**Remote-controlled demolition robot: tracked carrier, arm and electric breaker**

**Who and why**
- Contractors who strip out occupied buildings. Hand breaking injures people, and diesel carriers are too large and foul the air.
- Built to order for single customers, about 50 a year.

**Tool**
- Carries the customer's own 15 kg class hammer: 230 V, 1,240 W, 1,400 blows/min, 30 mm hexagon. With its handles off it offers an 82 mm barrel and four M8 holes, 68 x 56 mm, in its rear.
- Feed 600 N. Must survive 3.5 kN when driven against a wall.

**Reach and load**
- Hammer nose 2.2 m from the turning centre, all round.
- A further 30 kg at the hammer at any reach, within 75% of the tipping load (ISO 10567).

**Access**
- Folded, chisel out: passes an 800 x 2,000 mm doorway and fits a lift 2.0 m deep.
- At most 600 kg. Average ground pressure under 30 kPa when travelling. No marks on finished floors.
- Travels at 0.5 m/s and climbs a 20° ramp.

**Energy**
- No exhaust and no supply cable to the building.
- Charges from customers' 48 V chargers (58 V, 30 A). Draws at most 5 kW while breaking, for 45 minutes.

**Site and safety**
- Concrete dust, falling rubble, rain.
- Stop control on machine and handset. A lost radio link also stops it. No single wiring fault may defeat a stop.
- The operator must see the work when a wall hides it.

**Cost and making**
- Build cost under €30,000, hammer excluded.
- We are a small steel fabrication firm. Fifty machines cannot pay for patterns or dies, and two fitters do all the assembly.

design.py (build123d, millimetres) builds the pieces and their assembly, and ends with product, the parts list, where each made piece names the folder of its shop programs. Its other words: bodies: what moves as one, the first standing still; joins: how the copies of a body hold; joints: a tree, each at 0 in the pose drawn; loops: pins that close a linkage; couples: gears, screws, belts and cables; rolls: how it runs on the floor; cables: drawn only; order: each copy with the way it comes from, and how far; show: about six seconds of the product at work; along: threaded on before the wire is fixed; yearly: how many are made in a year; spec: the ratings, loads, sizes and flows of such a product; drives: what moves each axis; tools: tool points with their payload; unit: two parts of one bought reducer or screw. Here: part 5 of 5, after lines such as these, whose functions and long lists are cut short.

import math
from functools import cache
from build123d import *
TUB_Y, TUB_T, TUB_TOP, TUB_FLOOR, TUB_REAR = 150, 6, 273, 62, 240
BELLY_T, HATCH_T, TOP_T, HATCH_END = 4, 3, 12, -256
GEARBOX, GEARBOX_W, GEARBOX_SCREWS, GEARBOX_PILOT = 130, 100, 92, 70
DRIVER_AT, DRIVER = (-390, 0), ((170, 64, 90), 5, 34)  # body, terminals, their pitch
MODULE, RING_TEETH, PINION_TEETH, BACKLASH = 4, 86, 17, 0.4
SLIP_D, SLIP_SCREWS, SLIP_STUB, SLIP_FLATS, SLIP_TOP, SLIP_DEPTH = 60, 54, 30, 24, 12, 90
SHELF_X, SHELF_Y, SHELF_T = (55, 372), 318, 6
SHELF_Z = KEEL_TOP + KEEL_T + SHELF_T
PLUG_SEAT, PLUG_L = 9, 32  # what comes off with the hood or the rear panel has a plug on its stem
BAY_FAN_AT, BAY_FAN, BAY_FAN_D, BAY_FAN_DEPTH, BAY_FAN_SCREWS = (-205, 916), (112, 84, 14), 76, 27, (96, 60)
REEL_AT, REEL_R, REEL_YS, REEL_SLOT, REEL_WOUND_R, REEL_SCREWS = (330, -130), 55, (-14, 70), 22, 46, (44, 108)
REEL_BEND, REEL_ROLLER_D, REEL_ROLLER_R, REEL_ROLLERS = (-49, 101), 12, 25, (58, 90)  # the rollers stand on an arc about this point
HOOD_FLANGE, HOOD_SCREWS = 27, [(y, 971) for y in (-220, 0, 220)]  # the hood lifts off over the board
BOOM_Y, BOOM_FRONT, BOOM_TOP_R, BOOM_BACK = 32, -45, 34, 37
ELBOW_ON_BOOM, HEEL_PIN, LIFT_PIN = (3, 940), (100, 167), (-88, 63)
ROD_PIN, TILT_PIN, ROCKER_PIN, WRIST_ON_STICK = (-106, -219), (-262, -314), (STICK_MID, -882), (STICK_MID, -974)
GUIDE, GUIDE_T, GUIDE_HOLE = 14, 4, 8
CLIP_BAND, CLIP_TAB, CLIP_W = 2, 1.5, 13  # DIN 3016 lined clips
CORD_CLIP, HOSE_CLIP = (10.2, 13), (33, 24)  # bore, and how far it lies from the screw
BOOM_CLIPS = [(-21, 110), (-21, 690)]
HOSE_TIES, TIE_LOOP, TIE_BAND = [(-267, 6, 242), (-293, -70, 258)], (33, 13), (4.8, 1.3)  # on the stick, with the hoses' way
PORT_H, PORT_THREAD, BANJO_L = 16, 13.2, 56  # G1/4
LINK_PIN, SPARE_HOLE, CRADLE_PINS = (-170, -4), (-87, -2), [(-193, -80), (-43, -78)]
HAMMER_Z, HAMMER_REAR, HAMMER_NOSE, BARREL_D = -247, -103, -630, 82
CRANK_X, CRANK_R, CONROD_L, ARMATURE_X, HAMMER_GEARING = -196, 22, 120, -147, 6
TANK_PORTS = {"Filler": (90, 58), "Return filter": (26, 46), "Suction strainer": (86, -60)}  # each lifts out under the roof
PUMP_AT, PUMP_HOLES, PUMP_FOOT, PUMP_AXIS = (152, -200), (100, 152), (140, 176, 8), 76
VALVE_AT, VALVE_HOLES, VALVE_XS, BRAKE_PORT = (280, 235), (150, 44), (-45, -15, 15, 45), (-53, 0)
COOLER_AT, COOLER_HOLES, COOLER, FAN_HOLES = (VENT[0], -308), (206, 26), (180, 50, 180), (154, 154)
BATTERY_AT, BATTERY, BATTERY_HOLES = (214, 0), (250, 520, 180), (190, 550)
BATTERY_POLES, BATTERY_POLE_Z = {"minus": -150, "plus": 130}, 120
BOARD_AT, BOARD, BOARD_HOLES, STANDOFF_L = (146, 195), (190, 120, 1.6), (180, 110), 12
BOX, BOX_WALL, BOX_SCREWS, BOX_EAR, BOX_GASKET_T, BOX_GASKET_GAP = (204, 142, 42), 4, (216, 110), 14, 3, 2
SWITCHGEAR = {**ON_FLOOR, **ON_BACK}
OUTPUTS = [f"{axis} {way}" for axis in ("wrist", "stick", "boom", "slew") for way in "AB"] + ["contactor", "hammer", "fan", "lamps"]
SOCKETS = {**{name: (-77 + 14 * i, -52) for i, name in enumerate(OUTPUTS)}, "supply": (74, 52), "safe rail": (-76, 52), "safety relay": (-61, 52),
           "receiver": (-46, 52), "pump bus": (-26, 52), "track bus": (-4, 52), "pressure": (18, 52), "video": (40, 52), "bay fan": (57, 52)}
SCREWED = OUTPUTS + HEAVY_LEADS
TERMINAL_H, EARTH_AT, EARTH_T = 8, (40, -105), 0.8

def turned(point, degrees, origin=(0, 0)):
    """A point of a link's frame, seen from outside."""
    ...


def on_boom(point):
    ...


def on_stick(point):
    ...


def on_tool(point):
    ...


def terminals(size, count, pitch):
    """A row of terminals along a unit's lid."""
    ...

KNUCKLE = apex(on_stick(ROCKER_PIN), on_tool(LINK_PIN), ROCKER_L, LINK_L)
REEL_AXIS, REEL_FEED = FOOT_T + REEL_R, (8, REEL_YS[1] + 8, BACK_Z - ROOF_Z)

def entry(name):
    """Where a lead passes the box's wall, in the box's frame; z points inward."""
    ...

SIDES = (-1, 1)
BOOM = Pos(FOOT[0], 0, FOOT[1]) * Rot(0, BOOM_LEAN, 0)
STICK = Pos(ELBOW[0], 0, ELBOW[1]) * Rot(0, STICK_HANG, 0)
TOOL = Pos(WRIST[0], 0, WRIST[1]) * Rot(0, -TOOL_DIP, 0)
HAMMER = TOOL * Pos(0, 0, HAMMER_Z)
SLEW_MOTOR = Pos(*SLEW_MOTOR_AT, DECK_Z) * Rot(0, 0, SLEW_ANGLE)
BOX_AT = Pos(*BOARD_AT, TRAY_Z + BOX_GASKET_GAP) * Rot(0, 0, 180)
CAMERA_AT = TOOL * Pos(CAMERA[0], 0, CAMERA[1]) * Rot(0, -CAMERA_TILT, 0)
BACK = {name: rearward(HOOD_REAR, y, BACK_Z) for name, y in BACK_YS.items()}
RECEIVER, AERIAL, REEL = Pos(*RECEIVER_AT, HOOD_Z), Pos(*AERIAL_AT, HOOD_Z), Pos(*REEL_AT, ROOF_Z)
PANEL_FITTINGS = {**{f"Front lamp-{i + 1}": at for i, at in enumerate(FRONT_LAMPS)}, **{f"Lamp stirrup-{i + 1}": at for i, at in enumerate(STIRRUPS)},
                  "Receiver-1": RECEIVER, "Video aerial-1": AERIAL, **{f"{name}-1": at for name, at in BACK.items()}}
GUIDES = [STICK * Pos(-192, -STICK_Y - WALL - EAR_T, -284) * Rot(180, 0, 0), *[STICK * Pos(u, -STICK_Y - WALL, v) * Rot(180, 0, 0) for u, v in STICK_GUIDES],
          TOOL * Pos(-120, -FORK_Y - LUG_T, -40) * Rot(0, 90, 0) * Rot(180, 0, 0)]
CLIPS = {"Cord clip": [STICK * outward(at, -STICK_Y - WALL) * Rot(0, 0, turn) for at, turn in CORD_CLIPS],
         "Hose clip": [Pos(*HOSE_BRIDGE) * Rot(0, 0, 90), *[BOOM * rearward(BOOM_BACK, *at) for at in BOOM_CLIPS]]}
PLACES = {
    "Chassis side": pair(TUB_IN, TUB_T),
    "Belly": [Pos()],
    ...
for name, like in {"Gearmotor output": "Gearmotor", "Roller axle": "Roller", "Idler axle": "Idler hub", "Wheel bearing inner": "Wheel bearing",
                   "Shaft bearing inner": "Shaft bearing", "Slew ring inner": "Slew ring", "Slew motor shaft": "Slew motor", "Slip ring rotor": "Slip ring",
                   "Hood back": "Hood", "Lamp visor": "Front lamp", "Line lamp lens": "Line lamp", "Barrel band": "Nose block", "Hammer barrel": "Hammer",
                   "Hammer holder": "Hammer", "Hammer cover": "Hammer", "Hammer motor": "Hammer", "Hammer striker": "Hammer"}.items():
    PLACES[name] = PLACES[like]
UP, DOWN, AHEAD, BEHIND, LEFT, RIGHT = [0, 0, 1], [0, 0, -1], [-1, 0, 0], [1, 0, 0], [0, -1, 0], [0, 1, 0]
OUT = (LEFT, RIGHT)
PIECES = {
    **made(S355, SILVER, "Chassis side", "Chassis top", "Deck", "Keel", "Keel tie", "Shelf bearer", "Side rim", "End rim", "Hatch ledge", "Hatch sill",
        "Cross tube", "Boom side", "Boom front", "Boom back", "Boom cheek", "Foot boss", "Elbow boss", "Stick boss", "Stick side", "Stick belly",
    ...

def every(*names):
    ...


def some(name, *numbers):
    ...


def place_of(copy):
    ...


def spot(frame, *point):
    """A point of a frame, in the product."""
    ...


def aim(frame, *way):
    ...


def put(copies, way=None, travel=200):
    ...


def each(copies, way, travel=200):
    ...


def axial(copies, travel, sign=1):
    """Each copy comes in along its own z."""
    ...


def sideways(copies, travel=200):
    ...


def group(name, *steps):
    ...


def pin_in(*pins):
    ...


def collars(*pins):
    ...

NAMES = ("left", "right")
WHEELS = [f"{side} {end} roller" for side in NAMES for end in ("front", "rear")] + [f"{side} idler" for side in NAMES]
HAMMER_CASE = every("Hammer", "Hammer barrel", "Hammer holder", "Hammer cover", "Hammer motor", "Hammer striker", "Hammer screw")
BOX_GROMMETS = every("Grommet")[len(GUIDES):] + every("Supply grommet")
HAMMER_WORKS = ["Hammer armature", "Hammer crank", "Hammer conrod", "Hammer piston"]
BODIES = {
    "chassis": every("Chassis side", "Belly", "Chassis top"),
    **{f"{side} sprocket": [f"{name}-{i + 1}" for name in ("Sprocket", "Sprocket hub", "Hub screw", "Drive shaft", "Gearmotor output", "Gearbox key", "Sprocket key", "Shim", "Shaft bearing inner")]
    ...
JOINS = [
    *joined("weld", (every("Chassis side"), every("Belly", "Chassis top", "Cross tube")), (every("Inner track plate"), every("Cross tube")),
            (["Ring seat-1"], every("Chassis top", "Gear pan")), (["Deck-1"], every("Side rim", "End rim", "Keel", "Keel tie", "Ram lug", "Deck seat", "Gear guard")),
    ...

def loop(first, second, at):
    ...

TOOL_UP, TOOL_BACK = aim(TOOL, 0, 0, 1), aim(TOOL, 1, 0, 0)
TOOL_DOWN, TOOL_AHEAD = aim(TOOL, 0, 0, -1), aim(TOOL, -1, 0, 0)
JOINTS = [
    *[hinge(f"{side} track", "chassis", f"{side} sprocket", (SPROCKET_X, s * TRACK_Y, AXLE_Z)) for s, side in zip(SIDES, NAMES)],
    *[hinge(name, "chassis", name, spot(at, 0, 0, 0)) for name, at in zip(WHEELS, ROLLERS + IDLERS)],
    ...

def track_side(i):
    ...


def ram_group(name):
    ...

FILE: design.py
def panel_fitting(copy, unit=None):
    """A fitting, or the group that it belongs to, and its nut."""
    return put([unit or copy], aim(place_of(copy), 0, 0, 1), 120) + axial([f"Panel nut-{list(PANEL_FITTINGS).index(copy) + 1}"], 45)


def line_lamp(n):
    """Its dip is set and clamped on the bench."""
    return (group(f"line lamp {n}", put([f"{name}-{n}" for name in ("Lamp stirrup", "Line lamp", "Line lamp lens")]), axial(some("Lamp screw", 2 * n - 1, 2 * n), 20))
            + panel_fitting(f"Lamp stirrup-{n}", f"@line lamp {n}"))


ORDER = [
    *put(["Belly-1"]), *sideways(every("Chassis side")), *each(every("Cross tube"), LEFT, 420), *each(every("Hatch ledge", "Chassis top", "Hatch sill", "Ring seat", "Gear pan"), UP, 30),
    *[step for n in (1, 2) for step in group(f"inner plate {n}", put([f"Inner track plate-{n}"]), axial(some("Weld nut", 2 * n - 1, 2 * n), 20), put([f"Inner cap-{n}"], UP, 30),
                                             put([f"Tension lug-{2 * n}"], OUT[2 - n], 30)) + put([f"@inner plate {n}"], OUT[n - 1], 100)],
    *[{"put": [f"Gearmotor-{n}", f"Gearmotor output-{n}"], "path": [[0, -s * 30, 0], [0, 0, 66], [-44, 0, 0], [0, 0, 15], [-11, 0, 0], [0, 0, 15], [-20, 0, 0], [0, 0, 200]]}
      for n, s in zip((1, 2), SIDES)],
    *axial(every("Gearmotor screw"), 35), *put(["Track driver-1"], UP, 260), *axial(every("Driver screw"), 220),
    *track_side(0), *track_side(1),
    {"put": ["Hatch gasket-1"], "path": [[0, 0, 8], [-40, 0, 0], [0, 0, 150]]}, {"put": ["Hatch-1"], "path": [[0, 0, 5], [-40, 0, 0], [0, 0, 150]]}, *axial(every("Hatch screw"), 20),
    *put(["Guard seal-1"], UP, 30), *put(["Slew ring-1", "Slew ring inner-1"], UP, 30), *axial(every("Ring screw"), 80),
    *group("guard", put(["Guard floor-1"]), each(every("Gear guard"), UP, 20)),
    *group("deck", put(["Deck-1"]), each(every("Deck seat", "Side rim", "End rim") + ["@guard"], DOWN, 60),
           each(every("Ram lug", "Keel", "Keel tie", "Hose bridge", "Shelf bearer"), UP, 230), collars("Keel pin-1", "Keel pin-2"),
           put(["Counterweight-1"], DOWN, 60), axial(every("Counterweight screw"), 250)),
    *put(["@deck"], UP, 60), *axial(every("Deck screw"), 250), *put(["Hose clip-1"], UP, 30), *axial(["Clip screw-4"], 60),
    *axial(every("Ring nipple", "Deck plug"), 40), *put(["Slip ring gasket-1"], UP, 320), *put(["Slip ring-1", "Slip ring rotor-1"], UP, 320), *axial(every("Slip ring screw"), 40),
    *put(["Slip ring cover-1"], UP, 320), *axial(every("Cover screw"), 40),
    *group("slew drive", put(["Slew motor-1", "Slew motor shaft-1"]), put(["Pinion key-1"], aim(SLEW_MOTOR, 1, 0, 0), 40), each(every("Slew pinion", "Pinion washer", "Pinion screw"), DOWN, 50)),
    {"put": ["@slew drive"], "path": [[0, 0, 60], [0, 60, 0], [0, 0, 240]]}, *axial(every("Slew motor screw"), 150),
    *group("boom", put(["Boom side-1"]), each(every("Boom front", "Boom back") + ["Boom side-2"], RIGHT, 80), sideways(every("Boom cheek")),
           each(every("Foot boss", "Elbow boss"), LEFT, 140), axial(some("Pin doubler", 1, 2), 20), collars("Boom pin-1", "Boom pin-2"), axial(some("Bush", 1, 2, 3, 4), 40),
           axial(some("Hose clip", 2, 3), 120), axial(some("Clip screw", 5, 6), 120)),
    *ram_group("Boom"), {"put": ["@boom ram"], "path": [[-300, 0, 100], [-100, 0, 200]]}, *pin_in("Keel pin-2"),
    *put(["@boom"], UP, 200), *pin_in("Keel pin-1", "Boom pin-1"),
    *group("stick", put(["Stick side-1"]), each(every("Stick back", "Stick belly") + ["Stick side-2"], RIGHT, 100), each(some("Stick boss", 1, 2), LEFT, 100), sideways(every("Stick ear")),
           put(some("Cable guide", 1, 2, 3) + some("Pin doubler", 3, 4), LEFT, 30), collars("Boom pin-3", "Boom pin-4", "Wrist pin-1"), axial(some("Bush", 5, 6, 7, 8), 40),
           axial(some("Grommet", 1, 2, 3), 12, -1), axial(every("Cord clip"), 20), axial(some("Clip screw", 1, 2, 3), 20)),
    *ram_group("Stick"), *put(["@stick ram"], AHEAD, 200), *pin_in("Boom pin-2"),
    *put(["@stick"], aim(STICK, -1, 0, 0), 300), *pin_in("Boom pin-3", "Boom pin-4"),
    *ram_group("Wrist"), *put(["@wrist ram"], aim(STICK, -1, 0, 0), 200), *pin_in("Wrist pin-1"),
    *group("link", put(["Link plate-1"]), each(every("Link doubler", "Link web") + ["Link plate-2"], RIGHT, 90), put(["Stick boss-3"], LEFT, 100),
           axial(some("Bush", 9, 10) + every("Link bush"), 40)),
    *group("right rocker", put(["Rocker-2"]), collars("Wrist pin-2", "Wrist pin-3")),
    *put(["@link"], AHEAD, 200), *put(["@right rocker"], RIGHT), *put(["Rocker-1"], LEFT), *axial(["Rocker screw-1"] + every("Pin shims"), 20), *pin_in("Wrist pin-2", "Wrist pin-3"),
    *group("coupler", put(["Coupler plate-1"]), each(["Coupler tie-1", "Coupler plate-2"], RIGHT, 100), put(["Cable guide-4"], LEFT, 30), collars("Wrist pin-4", "Wrist pin-5"),
           axial(["Grommet-4"], 12, -1)),
    *put(["@coupler"], TOOL_DOWN, 120), *pin_in("Wrist pin-4", "Wrist pin-5"),
    *group("cradle", put(["Cradle side-1"]), each(every("Cradle deck", "Cradle nose", "Cradle leg plate") + ["Cradle side-2"], RIGHT, 120), collars("Cradle pin-1", "Cradle pin-2"),
           put(["Nose block-1"], TOOL_DOWN, 100), put(["Bumper-1"], TOOL_DOWN, 30), put(every("Camera bracket"), TOOL_UP, 30), axial(every("Block screw"), 90),
           put(["Camera-1", "Camera lens-1"], TOOL_UP, 60), axial(every("Camera screw"), 20),
           axial(every("Leg bush"), 20, -1), each(every("Stop pad", "Rebound plate"), TOOL_DOWN, 130), each(every("Buffer"), TOOL_AHEAD, 30), axial(every("Leg sleeve"), 80, -1),
           axial(every("Rear sleeve"), 40), put(["Hammer adapter-1"], TOOL_AHEAD, 30), put(HAMMER_CASE + every(*HAMMER_WORKS), TOOL_DOWN, 220), axial(every("Mount screw"), 170),
           put(["Barrel liner-1"], LEFT, 60), put(["Barrel liner-2"], RIGHT, 60), put(["Saddle-1"], TOOL_UP, 40), put(["Barrel band-1"], TOOL_DOWN, 130),
           sideways(every("Barrel strap"), 30), axial(every("Strap screw"), 30)),
    *put(["@cradle"], TOOL_AHEAD, 400), *pin_in("Cradle pin-1", "Cradle pin-2"),
    *group("tank lid", put(["Tank lid-1"]), axial(some("Tank boss", 1, 2, 3), 20)),
    *group("tank", put(["Tank base-1"]), each(every("Tank outer wall", "Tank wall", "Tank rim"), UP, 270), axial(some("Tank boss", 4, 5), 20), each(["Tank gasket-1", "@tank lid"], UP, 30),
           axial(every("Lid screw"), 30), axial(every(*TANK_PORTS), 240), axial(every("Drain plug", "Sight glass"), 20)),
    *put(["@tank"], UP, 60), *group("cooler", put(["Cooler-1"]), put(["Fan-1"], RIGHT, 30), axial(every("Fan screw"), 50)), *put(["@cooler"], UP, 60),
    *each(every("Pump unit", "Valve bank", "Earth washer", "Earth lug"), UP, 100), *axial(every("Pump screw", "Valve screw", "Foot screw", "Earth screw"), 280),
    *group("shelf", put(["Shelf-1"]), put(every("Tray post"), UP, 20)), *put(["@shelf"], UP, 30), *axial(every("Shelf screw"), 30),
    *put(["Battery-1"], BEHIND, 320), *axial(every("Battery screw"), 220), *axial(every("Battery nut"), 15),
    *group("box", put(["Controller box-1"]), axial(BOX_GROMMETS, 12, -1)),
    *group("electrics", put(["Tray-1"]), put(every("Standoff"), DOWN, 20), axial(every("Tray nut"), 20), axial(every("Controller board", *SWITCHGEAR), 30),
           axial(every("Board screw", "Switchgear screw"), 110), each(["Box gasket-1", "@box", "Box gasket-2", "Box lid-1"], UP, 50), axial(every("Box screw"), 110)),
    *put(["@electrics"], UP, 30), *axial(every("Tray screw"), 110),
    *group("shell", put(["Skin-1"]), put(["Rear wall-1"], BEHIND, 30), put(["Bulkhead-1"], DOWN, 30), put(["Slot lip-1"], RIGHT, 30), put(["Slot lip-2"], LEFT, 30),
           group("left wall", put(["Left wall-1"]), put(["Vent grille-1"], RIGHT, 20)), put(["@left wall"], LEFT, 30), put(["Right wall-1"], RIGHT, 30),
           each(every("Coaming", "Hood back", "Hood cheek"), UP, 150), put(some("Lamp cowl", 1, 2), UP, 140), put(every("Lamp visor"), AHEAD, 30),
           axial(every("Clinch nut")[:-len(HOOD_SCREWS)], 20), line_lamp(1), line_lamp(2), *[panel_fitting(copy) for copy in every("Front lamp", *BACK)]),
    *put(["@shell"], UP, 1300), *put(["Slot sill-1"], AHEAD, 20), *axial(every("Skirt screw"), 20), *put(["Side panel-1"], RIGHT, 20),
    *axial(every("Bay fan", "Cord reel"), 150), *axial(every("Unit screw"), 130),
    # The plugs go on while the rear panel and the hood are held off the body, on their leads' service loops.
    *group("rear panel", put(["Service panel-1"]), put(["Lamp cowl-3"], BEHIND, 30), line_lamp(3), axial(["Panel plug-1"], 30, -1)), *put(["@rear panel"], BEHIND, 60),
    *group("hood", put(["Hood-1"]), axial(every("Clinch nut")[-len(HOOD_SCREWS):] + every("Brow nut"), 20),
           put(["Brow roller-1"], UP, 60), axial(every("Brow screw"), 30), panel_fitting("Receiver-1"), panel_fitting("Video aerial-1"),
           axial(["Panel plug-2", "Aerial plug-1"], 30, -1)),
    *put(["@hood"], UP, 140), *axial(every("Service screw"), 20), {"put": every("Hose tie"), "in_place": "tied"},
]

# ---- Cables and hoses
BEND = 3.6  # radius, in diameters
POWER_D, FEED_D, CHARGE_D, MOTOR_D, CORD_D, LEAD_D, STOP_D, HOSE_D, PILOT_D, SUCTION_D = 10, 8, 6, 12, 10, 4, 6, 13, 9, 19
RED, DARK, GREY, GREEN = "red plastic", "black rubber", "grey plastic", "green plastic"


def run(d, *corners, body="turret"):
    """Points along straight runs, with a round bend at each corner."""
    corners = [Vector(*corner) for corner in corners]
    points = [(corners[0], corners[1] - corners[0])]
    for before, corner, after in zip(corners, corners[1:], corners[2:]):
        into, out = (corner - before).normalized(), (after - corner).normalized()
        half, radius = math.radians(into.get_angle(out)) / 2, BEND * d
        points += [(corner - into * radius * math.tan(half), into), (corner + (out - into).normalized() * radius * (1 / math.cos(half) - 1), into + out),
                   (corner + out * radius * math.tan(half), out)]
    points.append((corners[-1], corners[-1] - corners[-2]))
    return [[body, [round(v, 2) for v in at], [round(v, 4) for v in way.normalized()]] for at, way in points]


def on(body, frame, *points):
    """Points of a free run that move with a body; three more numbers fix the way there."""
    return [[body, spot(frame, *point[:3]), *([aim(frame, *point[3:])] if point[3:] else [])] for point in points]


def cable(d, finish, *parts):
    """Where a point has no way of its own, the cable sweeps through it."""
    points = [point for part in parts for point in part]
    for before, point, after in zip(points, points[1:], points[2:]):
        if len(point) == 2:
            into, out = Vector(point[1]) - Vector(before[1]), Vector(after[1]) - Vector(point[1])
            point.append([round(v, 4) for v in (into.normalized() * out.length + out.normalized() * into.length).normalized()])
    return {"d": d, "finish": finish, "through": points}


def carried(body, count, points):
    """The first points move with another body."""
    return [[body, *point[1:]] for point in points[:count]] + points[count:]


def laid(d, finish, start, end, *corners, body="turret"):
    """From one end to the other, by way of the corners."""
    return cable(d, finish, run(d, *start, *corners, *end[::-1], body=body))


def port(copy, *point):
    return spot(place_of(copy if copy[-1].isdigit() else f"{copy}-1"), *point)


def spout(copy, point, way, length):
    """A port, and the first corner straight out from it."""
    return [port(copy, *point), port(copy, *(Vector(*point) + Vector(*way) * length))]


def post(name, number, d=LEAD_D):
    """Where a cable lies on a unit's terminal."""
    size, count, pitch = SWITCHGEAR[name][2] if name in SWITCHGEAR else DRIVER
    return [port(name, *terminals(size, count, pitch)[number], size[2] + TERMINAL_H + d / 2 - 1)]


def socket(name, length):
    """From a screw terminal or plug on the board, through its grommet, to a corner outside the box."""
    (x, y), wall = SOCKETS[name], BOX_AT * Location(entry(name))
    depth = BOX[1] / 2 - abs(y)
    inside = [spot(wall, 0, 0, depth - 4.5)] if name in SCREWED else [port("Controller board", x, y, BOARD[2] + 7), spot(wall, 0, 0, depth)]
    return inside + [spot(wall, 0, 0, -length)]


def pole(name, length):
    return spout("Battery", (BATTERY[0] / 2 + 13, BATTERY_POLES[name], BATTERY_POLE_Z + 11), UP, length)


def tail(copy, depth, length, at=(0, 0)):
    """Out of the stem of a panel fitting."""
    return spout(copy, (*at, -depth), DOWN, length)


def slip_top(y, length):
    return spout("Slip ring", (45, y, SLIP_TOP / 2), BEHIND, length)


def work_port(axis, side, length):
    return spout("Valve bank", (VALVE_XS[("slew", "boom", "stick", "wrist").index(axis)], 18 * side, 102), UP, length)


def banjo(number, length):
    return spout(f"Banjo-{number}", (BANJO_L, 0, 8), BEHIND, length)


def solenoid_lead(i):
    """The eight valve leads drop side by side past the battery to the plugs on the right-hand coils."""
    start = socket(OUTPUTS[i], SHELF_Y + 12 - BOARD_AT[1] - BOX[1] / 2)
    plug = spout("Valve bank", (VALVE_XS[::-1][i // 2], 87 - 14 * (i % 2), 73.5), UP, 50)
    return laid(LEAD_D, GREY, start, plug, (*start[-1][:2], SHELF_Z - 16))


def track_motor_cable(i):
    """Up from the driver, over the motor and down between its end and the cross tube."""
    start, end = post("Track driver", 1 - i, POWER_D), spout(f"Gearmotor-{i + 1}", (GEARBOX / 2 + 196, 0, -GEARBOX_W / 2), BEHIND, 38)
    over = TUB_TOP - TOP_T - 26
    return laid(POWER_D, DARK, start, end, (*start[0][:2], over), (*end[1][:2], over), body="chassis")


def hose_end(body, number):
    return on(body, place_of(f"Banjo-{number}"), (BANJO_L, 0, 8, -1, 0, 0))


def guide(number, body="stick"):
    return on(body, GUIDES[number - 1], (0, GUIDE / 2, GUIDE_T / 2, 0, 0, 1))


def clip_ring(size):
    return size[1], 0, size[0] / 2 + CLIP_BAND + 0.2


def cord_clip(number):
    return on("stick", CLIPS["Cord clip"][number - 1], *[(clip_ring(CORD_CLIP)[0], s * CLIP_W / 2, clip_ring(CORD_CLIP)[2], 0, -1, 0) for s in (1, -1)])


def abreast(corners, offset):
    """The corners of a line that keeps its distance from another."""
    corners, offset, moved = [Vector(*corner) for corner in corners], Vector(*offset), []
    ways = [(b - a).normalized() for a, b in zip(corners, corners[1:])]
    for corner, into, out in zip(corners, ways[:1] + ways, ways + ways[-1:]):
        offset = offset - into * (offset.dot(into + out) / into.dot(into + out))
        moved.append(tuple(corner + offset))
    return moved


# The arm's four hoses and the camera's lead run in one bundle, from a clip between the keels to two on the boom's back.
# Between the first two clips 350 to 380 of each line hangs in a bight under the boom's heel; with the boom right forward they need 340.
LANES = {"stick A": (-7, -7), "stick B": (7, -7), "wrist A": (-7, 7), "wrist B": (7, 7), "camera": (-13, 0)}
BUNDLE_U, BUNDLE_Y = BOOM_BACK + clip_ring(HOSE_CLIP)[2], BOOM_CLIPS[0][0] + HOSE_CLIP[1]
KEEL_CLIP, BOOM_CLIP = (spot(at, *clip_ring(HOSE_CLIP)) for at in CLIPS["Hose clip"][:2])
HEEL_BIGHT = [KEEL_CLIP, (-10, *KEEL_CLIP[1:]), (-75, BUNDLE_Y, 375), spot(BOOM, BUNDLE_U, BUNDLE_Y, -51), BOOM_CLIP]


def keel_clip(lane, length):
    return [tuple(Vector(*KEEL_CLIP) + (along, *LANES[lane])) for along in (0, length)]


def to_boom(d, lane, start, length, *corners):
    """Through the turret to the keel's clip, round the bight and into the boom's first clip."""
    bight = run(HOSE_D, *abreast(HEEL_BIGHT, (0, *LANES[lane])), body="boom")
    return run(d, *start, *corners, *keel_clip(lane, length)[::-1]) + carried("turret", 8, bight[1:])


def on_back(lane, v):
    y, u = LANES[lane]
    return on("boom", BOOM, (BUNDLE_U + u, BUNDLE_Y + y, v, 0, 0, 1))


def over_elbow(lane, y):
    return (on_back(lane, BOOM_CLIPS[1][1] + CLIP_W) + on("boom", BOOM, (72, y, 860))
            + on("stick", STICK, (-3, y, 111, -0.9, 0, 0.45), (-87, y, 130), (-160, y, 109), (-228, y, 60), *[(u, y, v) for u, v, _ in HOSE_TIES]))


# The cord leaves the reel's drum, turns over its rollers and hangs across to the stick.
REEL_WRAP, CORD_R_ON_ROLLERS = REEL_ROLLERS[1] - REEL_ROLLERS[0], REEL_ROLLER_R + (REEL_ROLLER_D + CORD_D) / 2
CORD_OFF_REEL = [spot(REEL, x, 0, z) for x, z in (turned((REEL_WOUND_R, 0), REEL_ROLLERS[0], (0, REEL_AXIS)),
                                                  turned((CORD_R_ON_ROLLERS / math.cos(math.radians(REEL_WRAP / 2)), 0), sum(REEL_ROLLERS) / 2, REEL_BEND),
                                                  (REEL_BEND[0] - REEL_ROLLER_D, REEL_BEND[1] + CORD_R_ON_ROLLERS))]
CORD_OVER_HOOD = [(200, -120, 1006), (125, -110, 1012), (35, -100, 995), (-73, -100, 967), (-150, -92, 984)]
CORD_ON_TOOL = [(-9, -74, -1), (-52, -77, -56), (-79, -72, -115), (-86, -70, -200), (-84, -76, -333, 0, 0, -1), (-82, -64, -361, 0.2, 1, -1), (-76, -36, -373, 0.2, 1, 0),
                (-70, -8, -361, 0.2, 1, 1), (-68, 4, -333, 0, 0, 1)]

POWER = [
    # Battery, fuse, isolator, contactor and the 48 V loads
    laid(POWER_D, RED, pole("plus", 45), post("Main fuse", 1, POWER_D)),
    laid(POWER_D, RED, tail("Isolator", 40, 53, (5.5, 0)), post("Main fuse", 0, POWER_D), (206, 97, 862), (355, 83, 836)),
    laid(POWER_D, RED, tail("Isolator", 40, 70, (-5.5, 0)), post("Contactor", 3, POWER_D), (232, 25, 860), (360, -52, 826)),
    laid(POWER_D, RED, post("Contactor", 0, POWER_D), post("Pump controller", 3, POWER_D), (358, -140, 844)),
    laid(POWER_D, RED, post("Pump controller", 3, POWER_D), post("Inverter", 2, POWER_D), (215, -146, 868)),
    laid(POWER_D, DARK, pole("minus", 136), post("Pump controller", 2, POWER_D)),
    laid(POWER_D, DARK, post("Pump controller", 2, POWER_D), post("Inverter", 3, POWER_D), (253, -226, 816), (203, -209, 933)),
    laid(MOTOR_D, DARK, post("Pump controller", 0, MOTOR_D), spout("Pump unit", (-70, 0, PUMP_AXIS + 76), UP, 37), (190, -323, 813), (121, -335, 560)),
    # Charging, behind the isolator and through its own fuse
    laid(CHARGE_D, RED, post("Contactor", 3, CHARGE_D), post("Charge fuse", 0, CHARGE_D), (359, -61, 819)),
    laid(CHARGE_D, RED, post("Charge fuse", 1, CHARGE_D), tail("Charge socket", 24, 32, (-4, 0)), (341, 21, 824), (261, 80, 854)),
    laid(CHARGE_D, DARK, post("Inverter", 3, CHARGE_D), tail("Charge socket", 24, 19, (4, 0)), (213, 87, 937)),
    # Through their fuse and the slip ring to the tracks
    laid(FEED_D, RED, post("Contactor", 0, FEED_D), post("Track fuse", 1, FEED_D), (359, -159, 814)),
    laid(FEED_D, RED, post("Track fuse", 0, FEED_D), slip_top(-10, 41), (354, -252, 795), (213, -330, 568), (78, -55, 424)),
    laid(FEED_D, DARK, post("Pump controller", 2, FEED_D), slip_top(0, 57), (256, -322, 810), (188, -328, 567), (76, -49, 431)),
    laid(FEED_D, RED, tail("Slip ring", SLIP_DEPTH, 58, (0, -5)), post("Track driver", 3, FEED_D), (-170, -5, 197), (-278, 0, 178), body="chassis"),
    laid(FEED_D, DARK, tail("Slip ring", SLIP_DEPTH, 48, (0, 5)), post("Track driver", 4, FEED_D), (-185, 5, 207), (-250, 22, 167), body="chassis"),
    *[track_motor_cable(i) for i in range(2)],
    # 12 V, and the precharge across the contactor
    laid(LEAD_D, RED, post("Contactor", 3), post("Converter fuse", 0), (358, -62, 816)),
    laid(LEAD_D, RED, post("Converter fuse", 1), post("Converter", 0), (336, 2, 840)),
    laid(LEAD_D, DARK, post("Inverter", 3), post("Converter", 1), (198, -135, 876)),
    laid(FEED_D, DARK, post("Converter", 2, FEED_D), socket("supply", 25), (149, 74, 806)),
    laid(LEAD_D, RED, post("Converter", 0), post("Precharge unit", 0)),
    laid(LEAD_D, RED, post("Precharge unit", 3), post("Pump controller", 3), (212, -141, 818)),
    # 230 V and its earth; the reel keeps the cord's slack, and three clips hold it on the stick
    laid(LEAD_D, GREEN, post("Inverter", 1), spout("Earth lug", (0, 16, 2.3), RIGHT, 15), (31, -66, 868), (19, -64, 789), (19, -71, 541)),
    laid(CORD_D, DARK, post("Inverter", 0, CORD_D), post("Hammer relay", 0, CORD_D), (198, -59, 870)),
    laid(CORD_D, DARK, post("Hammer relay", 2, CORD_D), spout("Cord reel", REEL_FEED, RIGHT, -REEL_AT[1] - REEL_FEED[1]), tail("Cord gland", 16, 48)[1]),
    cable(CORD_D, DARK, run(CORD_D, *CORD_OFF_REEL), on("turret", Pos(), *CORD_OVER_HOOD),
          on("stick", STICK, (4, -68, -275), (-37, -57, -202), (-90, -49, -152)), cord_clip(1),
          on("stick", STICK, (-186, -53, -183, 0, -0.1, -1), (-180, -58, -250), (-171, -57, -324)), cord_clip(2),
          on("stick", STICK, (-170, -46, -555)), cord_clip(3), on("stick", STICK, (-164, -64, -809)), on("tool", TOOL, *CORD_ON_TOOL)),
]
SIGNALS = [
    *[solenoid_lead(i) for i in range(8)],
    # The stop circuit
    laid(FEED_D, DARK, socket("safe rail", 60), post("Safety relay", 1, FEED_D), (305, 135, 837), (354, 192, 829)),
    laid(LEAD_D, GREY, socket("safety relay", 23), post("Safety relay", 0), (347, 142, 858)),
    laid(STOP_D, GREY, post("Safety relay", 2, STOP_D), tail("Stop button", 40, 42), (354, 227, 831), (240, 229, 860)),
    laid(LEAD_D, GREY, post("Safety relay", 4), post("Contactor", 2), (367, 164, 780), (363, -23, 776)),
    # These three lie in service loops under the hood, which lifts 250 before they are unplugged
    laid(STOP_D, GREY, post("Safety relay", 3, STOP_D), tail("Panel plug-2", PLUG_L, 24, (3, 0)), (353, 224, 842), (242, 137, 853), (164, 67, 871),
         (74, -125, 890), (127, -154, 858)),
    laid(LEAD_D, GREY, socket("receiver", 11), tail("Panel plug-2", PLUG_L, 18, (-3, 0)), (97, 8, 897), (49, -123, 901), (94, -183, 883)),
    laid(LEAD_D, DARK, post("Video transmitter", 0), tail("Aerial plug", PLUG_L, 44), (133, 138, 849), (96, 267, 922), (108, 291, 959)),
    laid(LEAD_D, GREY, socket("pump bus", 8), post("Pump controller", 1), (229, -62, 886)),
    laid(LEAD_D, GREY, socket("track bus", 16), slip_top(10, 50), (16, 75, 791), (21, 49, 551), (8, 21, 435)),
    laid(LEAD_D, GREY, tail("Slip ring", SLIP_DEPTH, 41, (-9, 0)), post("Track driver", 2), (-300, -14, 214), (-370, -14, 190), body="chassis"),
    laid(LEAD_D, GREY, socket("pressure", 21), spout("Valve bank", (73, 0, 102), UP, 15), (10, 108, 788), (48, 184, 569)),
    laid(LEAD_D, GREY, socket("video", 13), post("Video transmitter", 1), (120, 103, 794)),
    laid(LEAD_D, GREY, socket("contactor", 32), post("Precharge unit", 1), (128, 267, 823), (213, 2, 825)),
    laid(LEAD_D, GREY, post("Precharge unit", 2), post("Contactor", 1), (356, -96, 849)),
    laid(LEAD_D, GREY, socket("hammer", 30), post("Hammer relay", 1), (127, 261, 830), (218, -8, 829)),
    laid(LEAD_D, GREY, socket("fan", 47), spout("Fan", (0, 0, 38), UP, 9), (58, 326, 763), (21, -96, 584)),

    laid(LEAD_D, GREY, socket("bay fan", 10), tail("Bay fan", BAY_FAN_DEPTH, 11), (125, 39, 863)),
    laid(LEAD_D, GREY, socket("lamps", 22), tail("Lamp stirrup-2", 16, 19, (6, 0))),
    laid(LEAD_D, GREY, tail("Lamp stirrup-2", 16, 20, (-6, 0)), tail("Front lamp-2", 9, 15), (60, 238, 838), (19, 226, 802), (14, 222, 636), (-274, 251, 587)),
    laid(LEAD_D, GREY, tail("Lamp stirrup-2", 16, 40), tail("Lamp stirrup-1", 16, 40), (158, 0, 905)),
    laid(LEAD_D, GREY, tail("Lamp stirrup-1", 16, 24, (-6, 0)), tail("Front lamp-1", 9, 13), (78, -322, 769), (11, -312, 637)),
    # The rear panel comes 250 away on its lamp's service loop
    laid(LEAD_D, GREY, tail("Lamp stirrup-1", 16, 22, (6, 0)), tail("Panel plug-1", PLUG_L, 156), (225, -262, 835), (250, -336, 810), (310, -336, 540),
         (310, -46, 490), (185, -46, 530)),
    # The camera's lead is tied to the wrist hoses and runs through the guides
    cable(LEAD_D, DARK,
          to_boom(LEAD_D, "camera", post("Video transmitter", 2), 17, (16, 40, 792), (30, -39, 505), (41, -27, 451)), over_elbow("camera", -14),
          on("stick", STICK, (-310, -32, -130), (-284, -44, -186), (-236, -55, -228)), guide(1),
          on("stick", STICK, (-186, -56, -384)), guide(2), on("stick", STICK, (-200, -44, -640)), guide(3), on("stick", STICK, (-146, -60, -870)),
          on("tool", TOOL, (32, -64, 2), (-18, -62, -34)), guide(4, "tool"), on("tool", TOOL, (-224, -54, -50), (-288, -20, -32)),
          on("tool", CAMERA_AT, (13, 0, -2, -1, 0, 0.3))),
]
HOSES = [
    # Tank, pump, valve bank, cooler and filter
    laid(SUCTION_D, DARK, spout("Suction strainer", (0, 13, 21), RIGHT, 83), spout("Pump unit", (-190, 0, PUMP_AXIS + 57), UP, 59), (40, -146, 555)),
    laid(HOSE_D, DARK, spout("Pump unit", (-150, 0, PUMP_AXIS + 57), UP, 53), spout("Valve bank", (-76, 0, 40), AHEAD, 48), (150, 7, 507)),
    laid(HOSE_D, DARK, spout("Valve bank", (-76, 0, 72), AHEAD, 44), spout("Cooler", (COOLER[0] / 2 - 12, 0, COOLER[2] + 14), UP, 60), (134, -8, 517),
         (43, -27, 550)),
    laid(HOSE_D, DARK, spout("Cooler", (12 - COOLER[0] / 2, 0, COOLER[2] + 14), UP, 41), spout("Return filter", (33, 0, 70), BEHIND, 49), (10, -241, 624),
         (10, 190, 630)),
    # Slew motor, its brake, and the boom ram
    laid(HOSE_D, DARK, work_port("slew", -1, 49), spout("Slew motor", (54, -18, 45), BEHIND, 49), (142, 193, 495)),
    laid(HOSE_D, DARK, work_port("slew", 1, 48), spout("Slew motor", (54, 18, 45), BEHIND, 33), (171, 210, 495)),
    laid(PILOT_D, DARK, spout("Valve bank", (*BRAKE_PORT, 102), UP, 34), spout("Slew motor", (54, 0, 108), BEHIND, 48), (145, 222, 481)),
    cable(HOSE_D, DARK, carried("boom barrel", 4, run(HOSE_D, *banjo(1, 49), (154, 181, 507), *work_port("boom", -1, 51)[::-1]))),
    cable(HOSE_D, DARK, carried("boom barrel", 4, run(HOSE_D, *banjo(2, 87), (136, 250, 496), *work_port("boom", 1, 49)[::-1]))),
    # Stick ram, through the boom
    cable(HOSE_D, DARK, to_boom(HOSE_D, "stick A", work_port("stick", -1, 54), 80, (119, 144, 491)),
          on_back("stick A", 186), on("boom", BOOM, (2, -2, 233, -1, 0, 0)), hose_end("stick barrel", 3)),
    cable(HOSE_D, DARK, to_boom(HOSE_D, "stick B", work_port("stick", 1, 59), 68, (130, 228, 505)),
          on_back("stick B", 209), on("boom", BOOM, (2, 6, 256, -1, -0.1, 0), (-21, 3, 256, -1, -0.1, 0), (-68, 0, 303, 0, 0, 1)), hose_end("stick barrel", 4)),
    # Wrist ram, up the back of the boom and over the elbow
    cable(HOSE_D, DARK, to_boom(HOSE_D, "wrist A", work_port("wrist", -1, 48), 79, (109, 118, 494)), over_elbow("wrist A", -4),
          on("stick", STICK, (-299, -3, -210)), hose_end("wrist barrel", 5)),
    cable(HOSE_D, DARK, to_boom(HOSE_D, "wrist B", work_port("wrist", 1, 60), 62, (114, 191, 507)), over_elbow("wrist B", 10),
          on("stick", STICK, (-316, 20, -250), (-331, 22, -390)), hose_end("wrist barrel", 6)),
]

product = {
    "name": "Tracked demolition robot with electric breaker",
    "yearly": 50,
    "pieces": PIECES,
    "bodies": BODIES,
    "joins": JOINS,
    "joints": JOINTS,
    "loops": [loop("boom rod", "boom", on_boom(HEEL_PIN)), loop("stick rod", "stick", on_stick(ROD_PIN)), loop("wrist rod", "rockers", KNUCKLE), loop("link", "tool", on_tool(LINK_PIN)),
              {"between": ["conrod", "piston"], "at": spot(PLACES["Hammer piston"][0], 0, 0, 0), "axis": TOOL_UP}],
    "couples": [
        {"follows": "slew pinion", "drive": "slew", "ratio": RING_TEETH / PINION_TEETH, "between": ["Slew pinion-1", "Slew ring-1"]},
        {"follows": "armature", "drive": "hammer", "ratio": -HAMMER_GEARING, "between": ["Hammer armature-1", "Hammer crank-1"], "unit": True},
        *[{"follows": f"{side} idler", "drive": f"{side} track", "between": [f"Idler-{i + 1}", f"Sprocket-{i + 1}"], "belt": f"Track-{i + 1}"} for i, side in enumerate(NAMES)],
        *[{"follows": WHEELS[i], "drive": f"{NAMES[i // 2]} track", "between": [f"Roller-{i + 1}", f"Sprocket-{i // 2 + 1}"], "belt": f"Track-{i // 2 + 1}"} for i in range(4)],
    ],
    # The rams' torques are 16 MPa on the piston's rod side times the shortest lever in the range; their peaks are at the relief's 18 MPa and the longest.
    # Pump, rams and hoses are rated 21 MPa, and the port reliefs give way to an outside load at 20. The valves are proportional and compensated:
    # the slew's spool passes 1.7 L/min at most, which is 40 degrees a second, and its pilot pressure lifts the slew brake.
    # A ram has no brake: the valve bank's pilot checks lock its oil. The operator steers each axis by eye, so none has an encoder
    "drives": [
        *[{"joint": f"{side} track", "by": [f"Gearmotor-{i + 1}", f"Gearmotor output-{i + 1}"], "rated": 205, "peak": 400, "speed": 300, "brake": True} for i, side in enumerate(NAMES)],
        {"joint": "slew", "by": ["Slew motor-1", "Slew motor shaft-1"], "rated": 450, "peak": 550, "speed": 40, "brake": True},
        {"joint": "boom", "by": ["Boom ram barrel-1", "Boom ram rod-1"], "rated": 2950, "peak": 4700, "speed": 20, "brake": True},
        {"joint": "stick", "by": ["Stick ram barrel-1", "Stick ram rod-1"], "rated": 3600, "peak": 5900, "speed": 17, "brake": True},
        {"joint": "wrist", "by": ["Wrist ram barrel-1", "Wrist ram rod-1"], "rated": 530, "peak": 2600, "speed": 40, "brake": True},
        {"joint": "hammer", "by": ["Hammer motor-1", "Hammer armature-1"], "rated": 6, "peak": 15, "speed": 8400},
    ],
    # The arm's working load is the tool, which is drawn; 30 kg more may hang from it at any reach and slew.
    "tools": [{"on": "Hammer holder-1", "at": spot(HAMMER, HAMMER_NOSE, 0, 0), "payload_kg": 30}],
    "order": ORDER,
    # Rails: 48 V, 158 A with every load at its rating, from the battery through the 160 A fuse, the isolator and the contactor, which closes only when the precharge
    # unit has filled the loads' capacitors. The charge socket, 30 A, lies behind the isolator and has its own fuse,
    # 40 A, on leads of 6 mm2 insulated for 90 degrees.
    # 12 V, 18 A, from the converter, which shares a 15 A fuse with the precharge unit and is fed ahead of the contactor.
    # 230 V, 5.4 A, from the inverter, with its 30 mA breaker; its earth is bonded to the deck. 5 V, 0.1 A, from the board's regulator.
    # Track motors, with their Hall sensors and brakes: track driver, 2 x 30 A (60 A peak), fed through the 100 A fuse and the slip ring, which
    # also carries its bus; one hybrid cable each. The driver is screwed to the belly, which takes its heat.
    # Pump motor and its Hall sensors: pump controller, 65 A at the relief, one hybrid cable. Hammer motor: hammer relay, reel, and the cord along the stick,
    # whose third core earths the hammer's case.
    # Slew motor and rams: two hoses each from the valve bank, whose eight coils take up to 1.7 A each, pulsed, from the board's outputs.
    # Slew brake: a pilot hose, which the valve bank vents to the tank when the slew's spool is centred.
    # Cooler fan 2 A, lamps 5 A in parallel, contactor coil (by way of the precharge unit) and relay: one output and lead each.
    # Every output has its fuse in the feed. The bay fan, 0.5 A, runs from a plug of its own whenever the isolator is on.
    # Receiver, pressure sensor and video: one plug each; a coaxial lead takes the video to its aerial on the hood.
    # The board's plugs are keyed by their poles: two for 12 V, three for the pressure sensor, four for the bus, five for the receiver.
    # Stop circuit: the safety relay has its own 1 A fuse. It pulses two channels of 20 mA through the stop button's two contacts (four cores)
    # and two through the receiver's stop relays, which open on the handset's stop or a lost link (six cores, with the start relay).
    # Its two contacts in series switch the board's SAFE rail, 7.2 A behind a 10 A fuse, by two cores of 1.5 mm2,
    # each in its own braided screen on 12 V minus: a damaged core blows the fuse before it can touch the other. When a channel opens, or shorts
    # to another, contactor, valves, hammer relay and both drivers' enables drop, and all brakes close. It closes again only on the handset's
    # start, after both channels have opened and the contactor's mirror contact has shown it open.
    # The oil hoses are listed with the cables, and a lead with several cores is one cable
    "cables": POWER + SIGNALS + HOSES,
    "rolls": {"along": AHEAD, "wheels": [[f"{side} track", f"Sprocket-{i + 1}"] for i, side in enumerate(NAMES)]},
    "show": [
        {"move": {"roll": 400, "stick": 35, "wrist": 30}, "seconds": 1.5},
        {"move": {"slew": 30, "boom": 23, "stick": 52, "wrist": 112}, "seconds": 1.5},
        {"move": {"boom": 29, "hammer": 1440}, "seconds": 1.5, "steady": True},
        {"move": {"boom": 10, "stick": 40, "wrist": 50}, "seconds": 1},
        {"move": {"roll": 0, "slew": 0, "boom": 0, "stick": 0, "wrist": 0}, "seconds": 1.5},
    ],
    "spec": {"grams": 460000, "volts": 48, "watts": 5000,
             # The hammer's feed, and the push at which the tracks slip
             "loads": [{"on": "Hammer holder-1", "newtons": newtons, "way": TOOL_BACK, "at": spot(HAMMER, HAMMER_NOSE, 0, 0)} for newtons in (600, 3500)],
             "flows": [{"of": "oil", "bar": 0.3, "in": port("Return filter", 30, 0, 70), "out": port("Suction strainer", 0, 10, 21), "bore": 8}]},
}
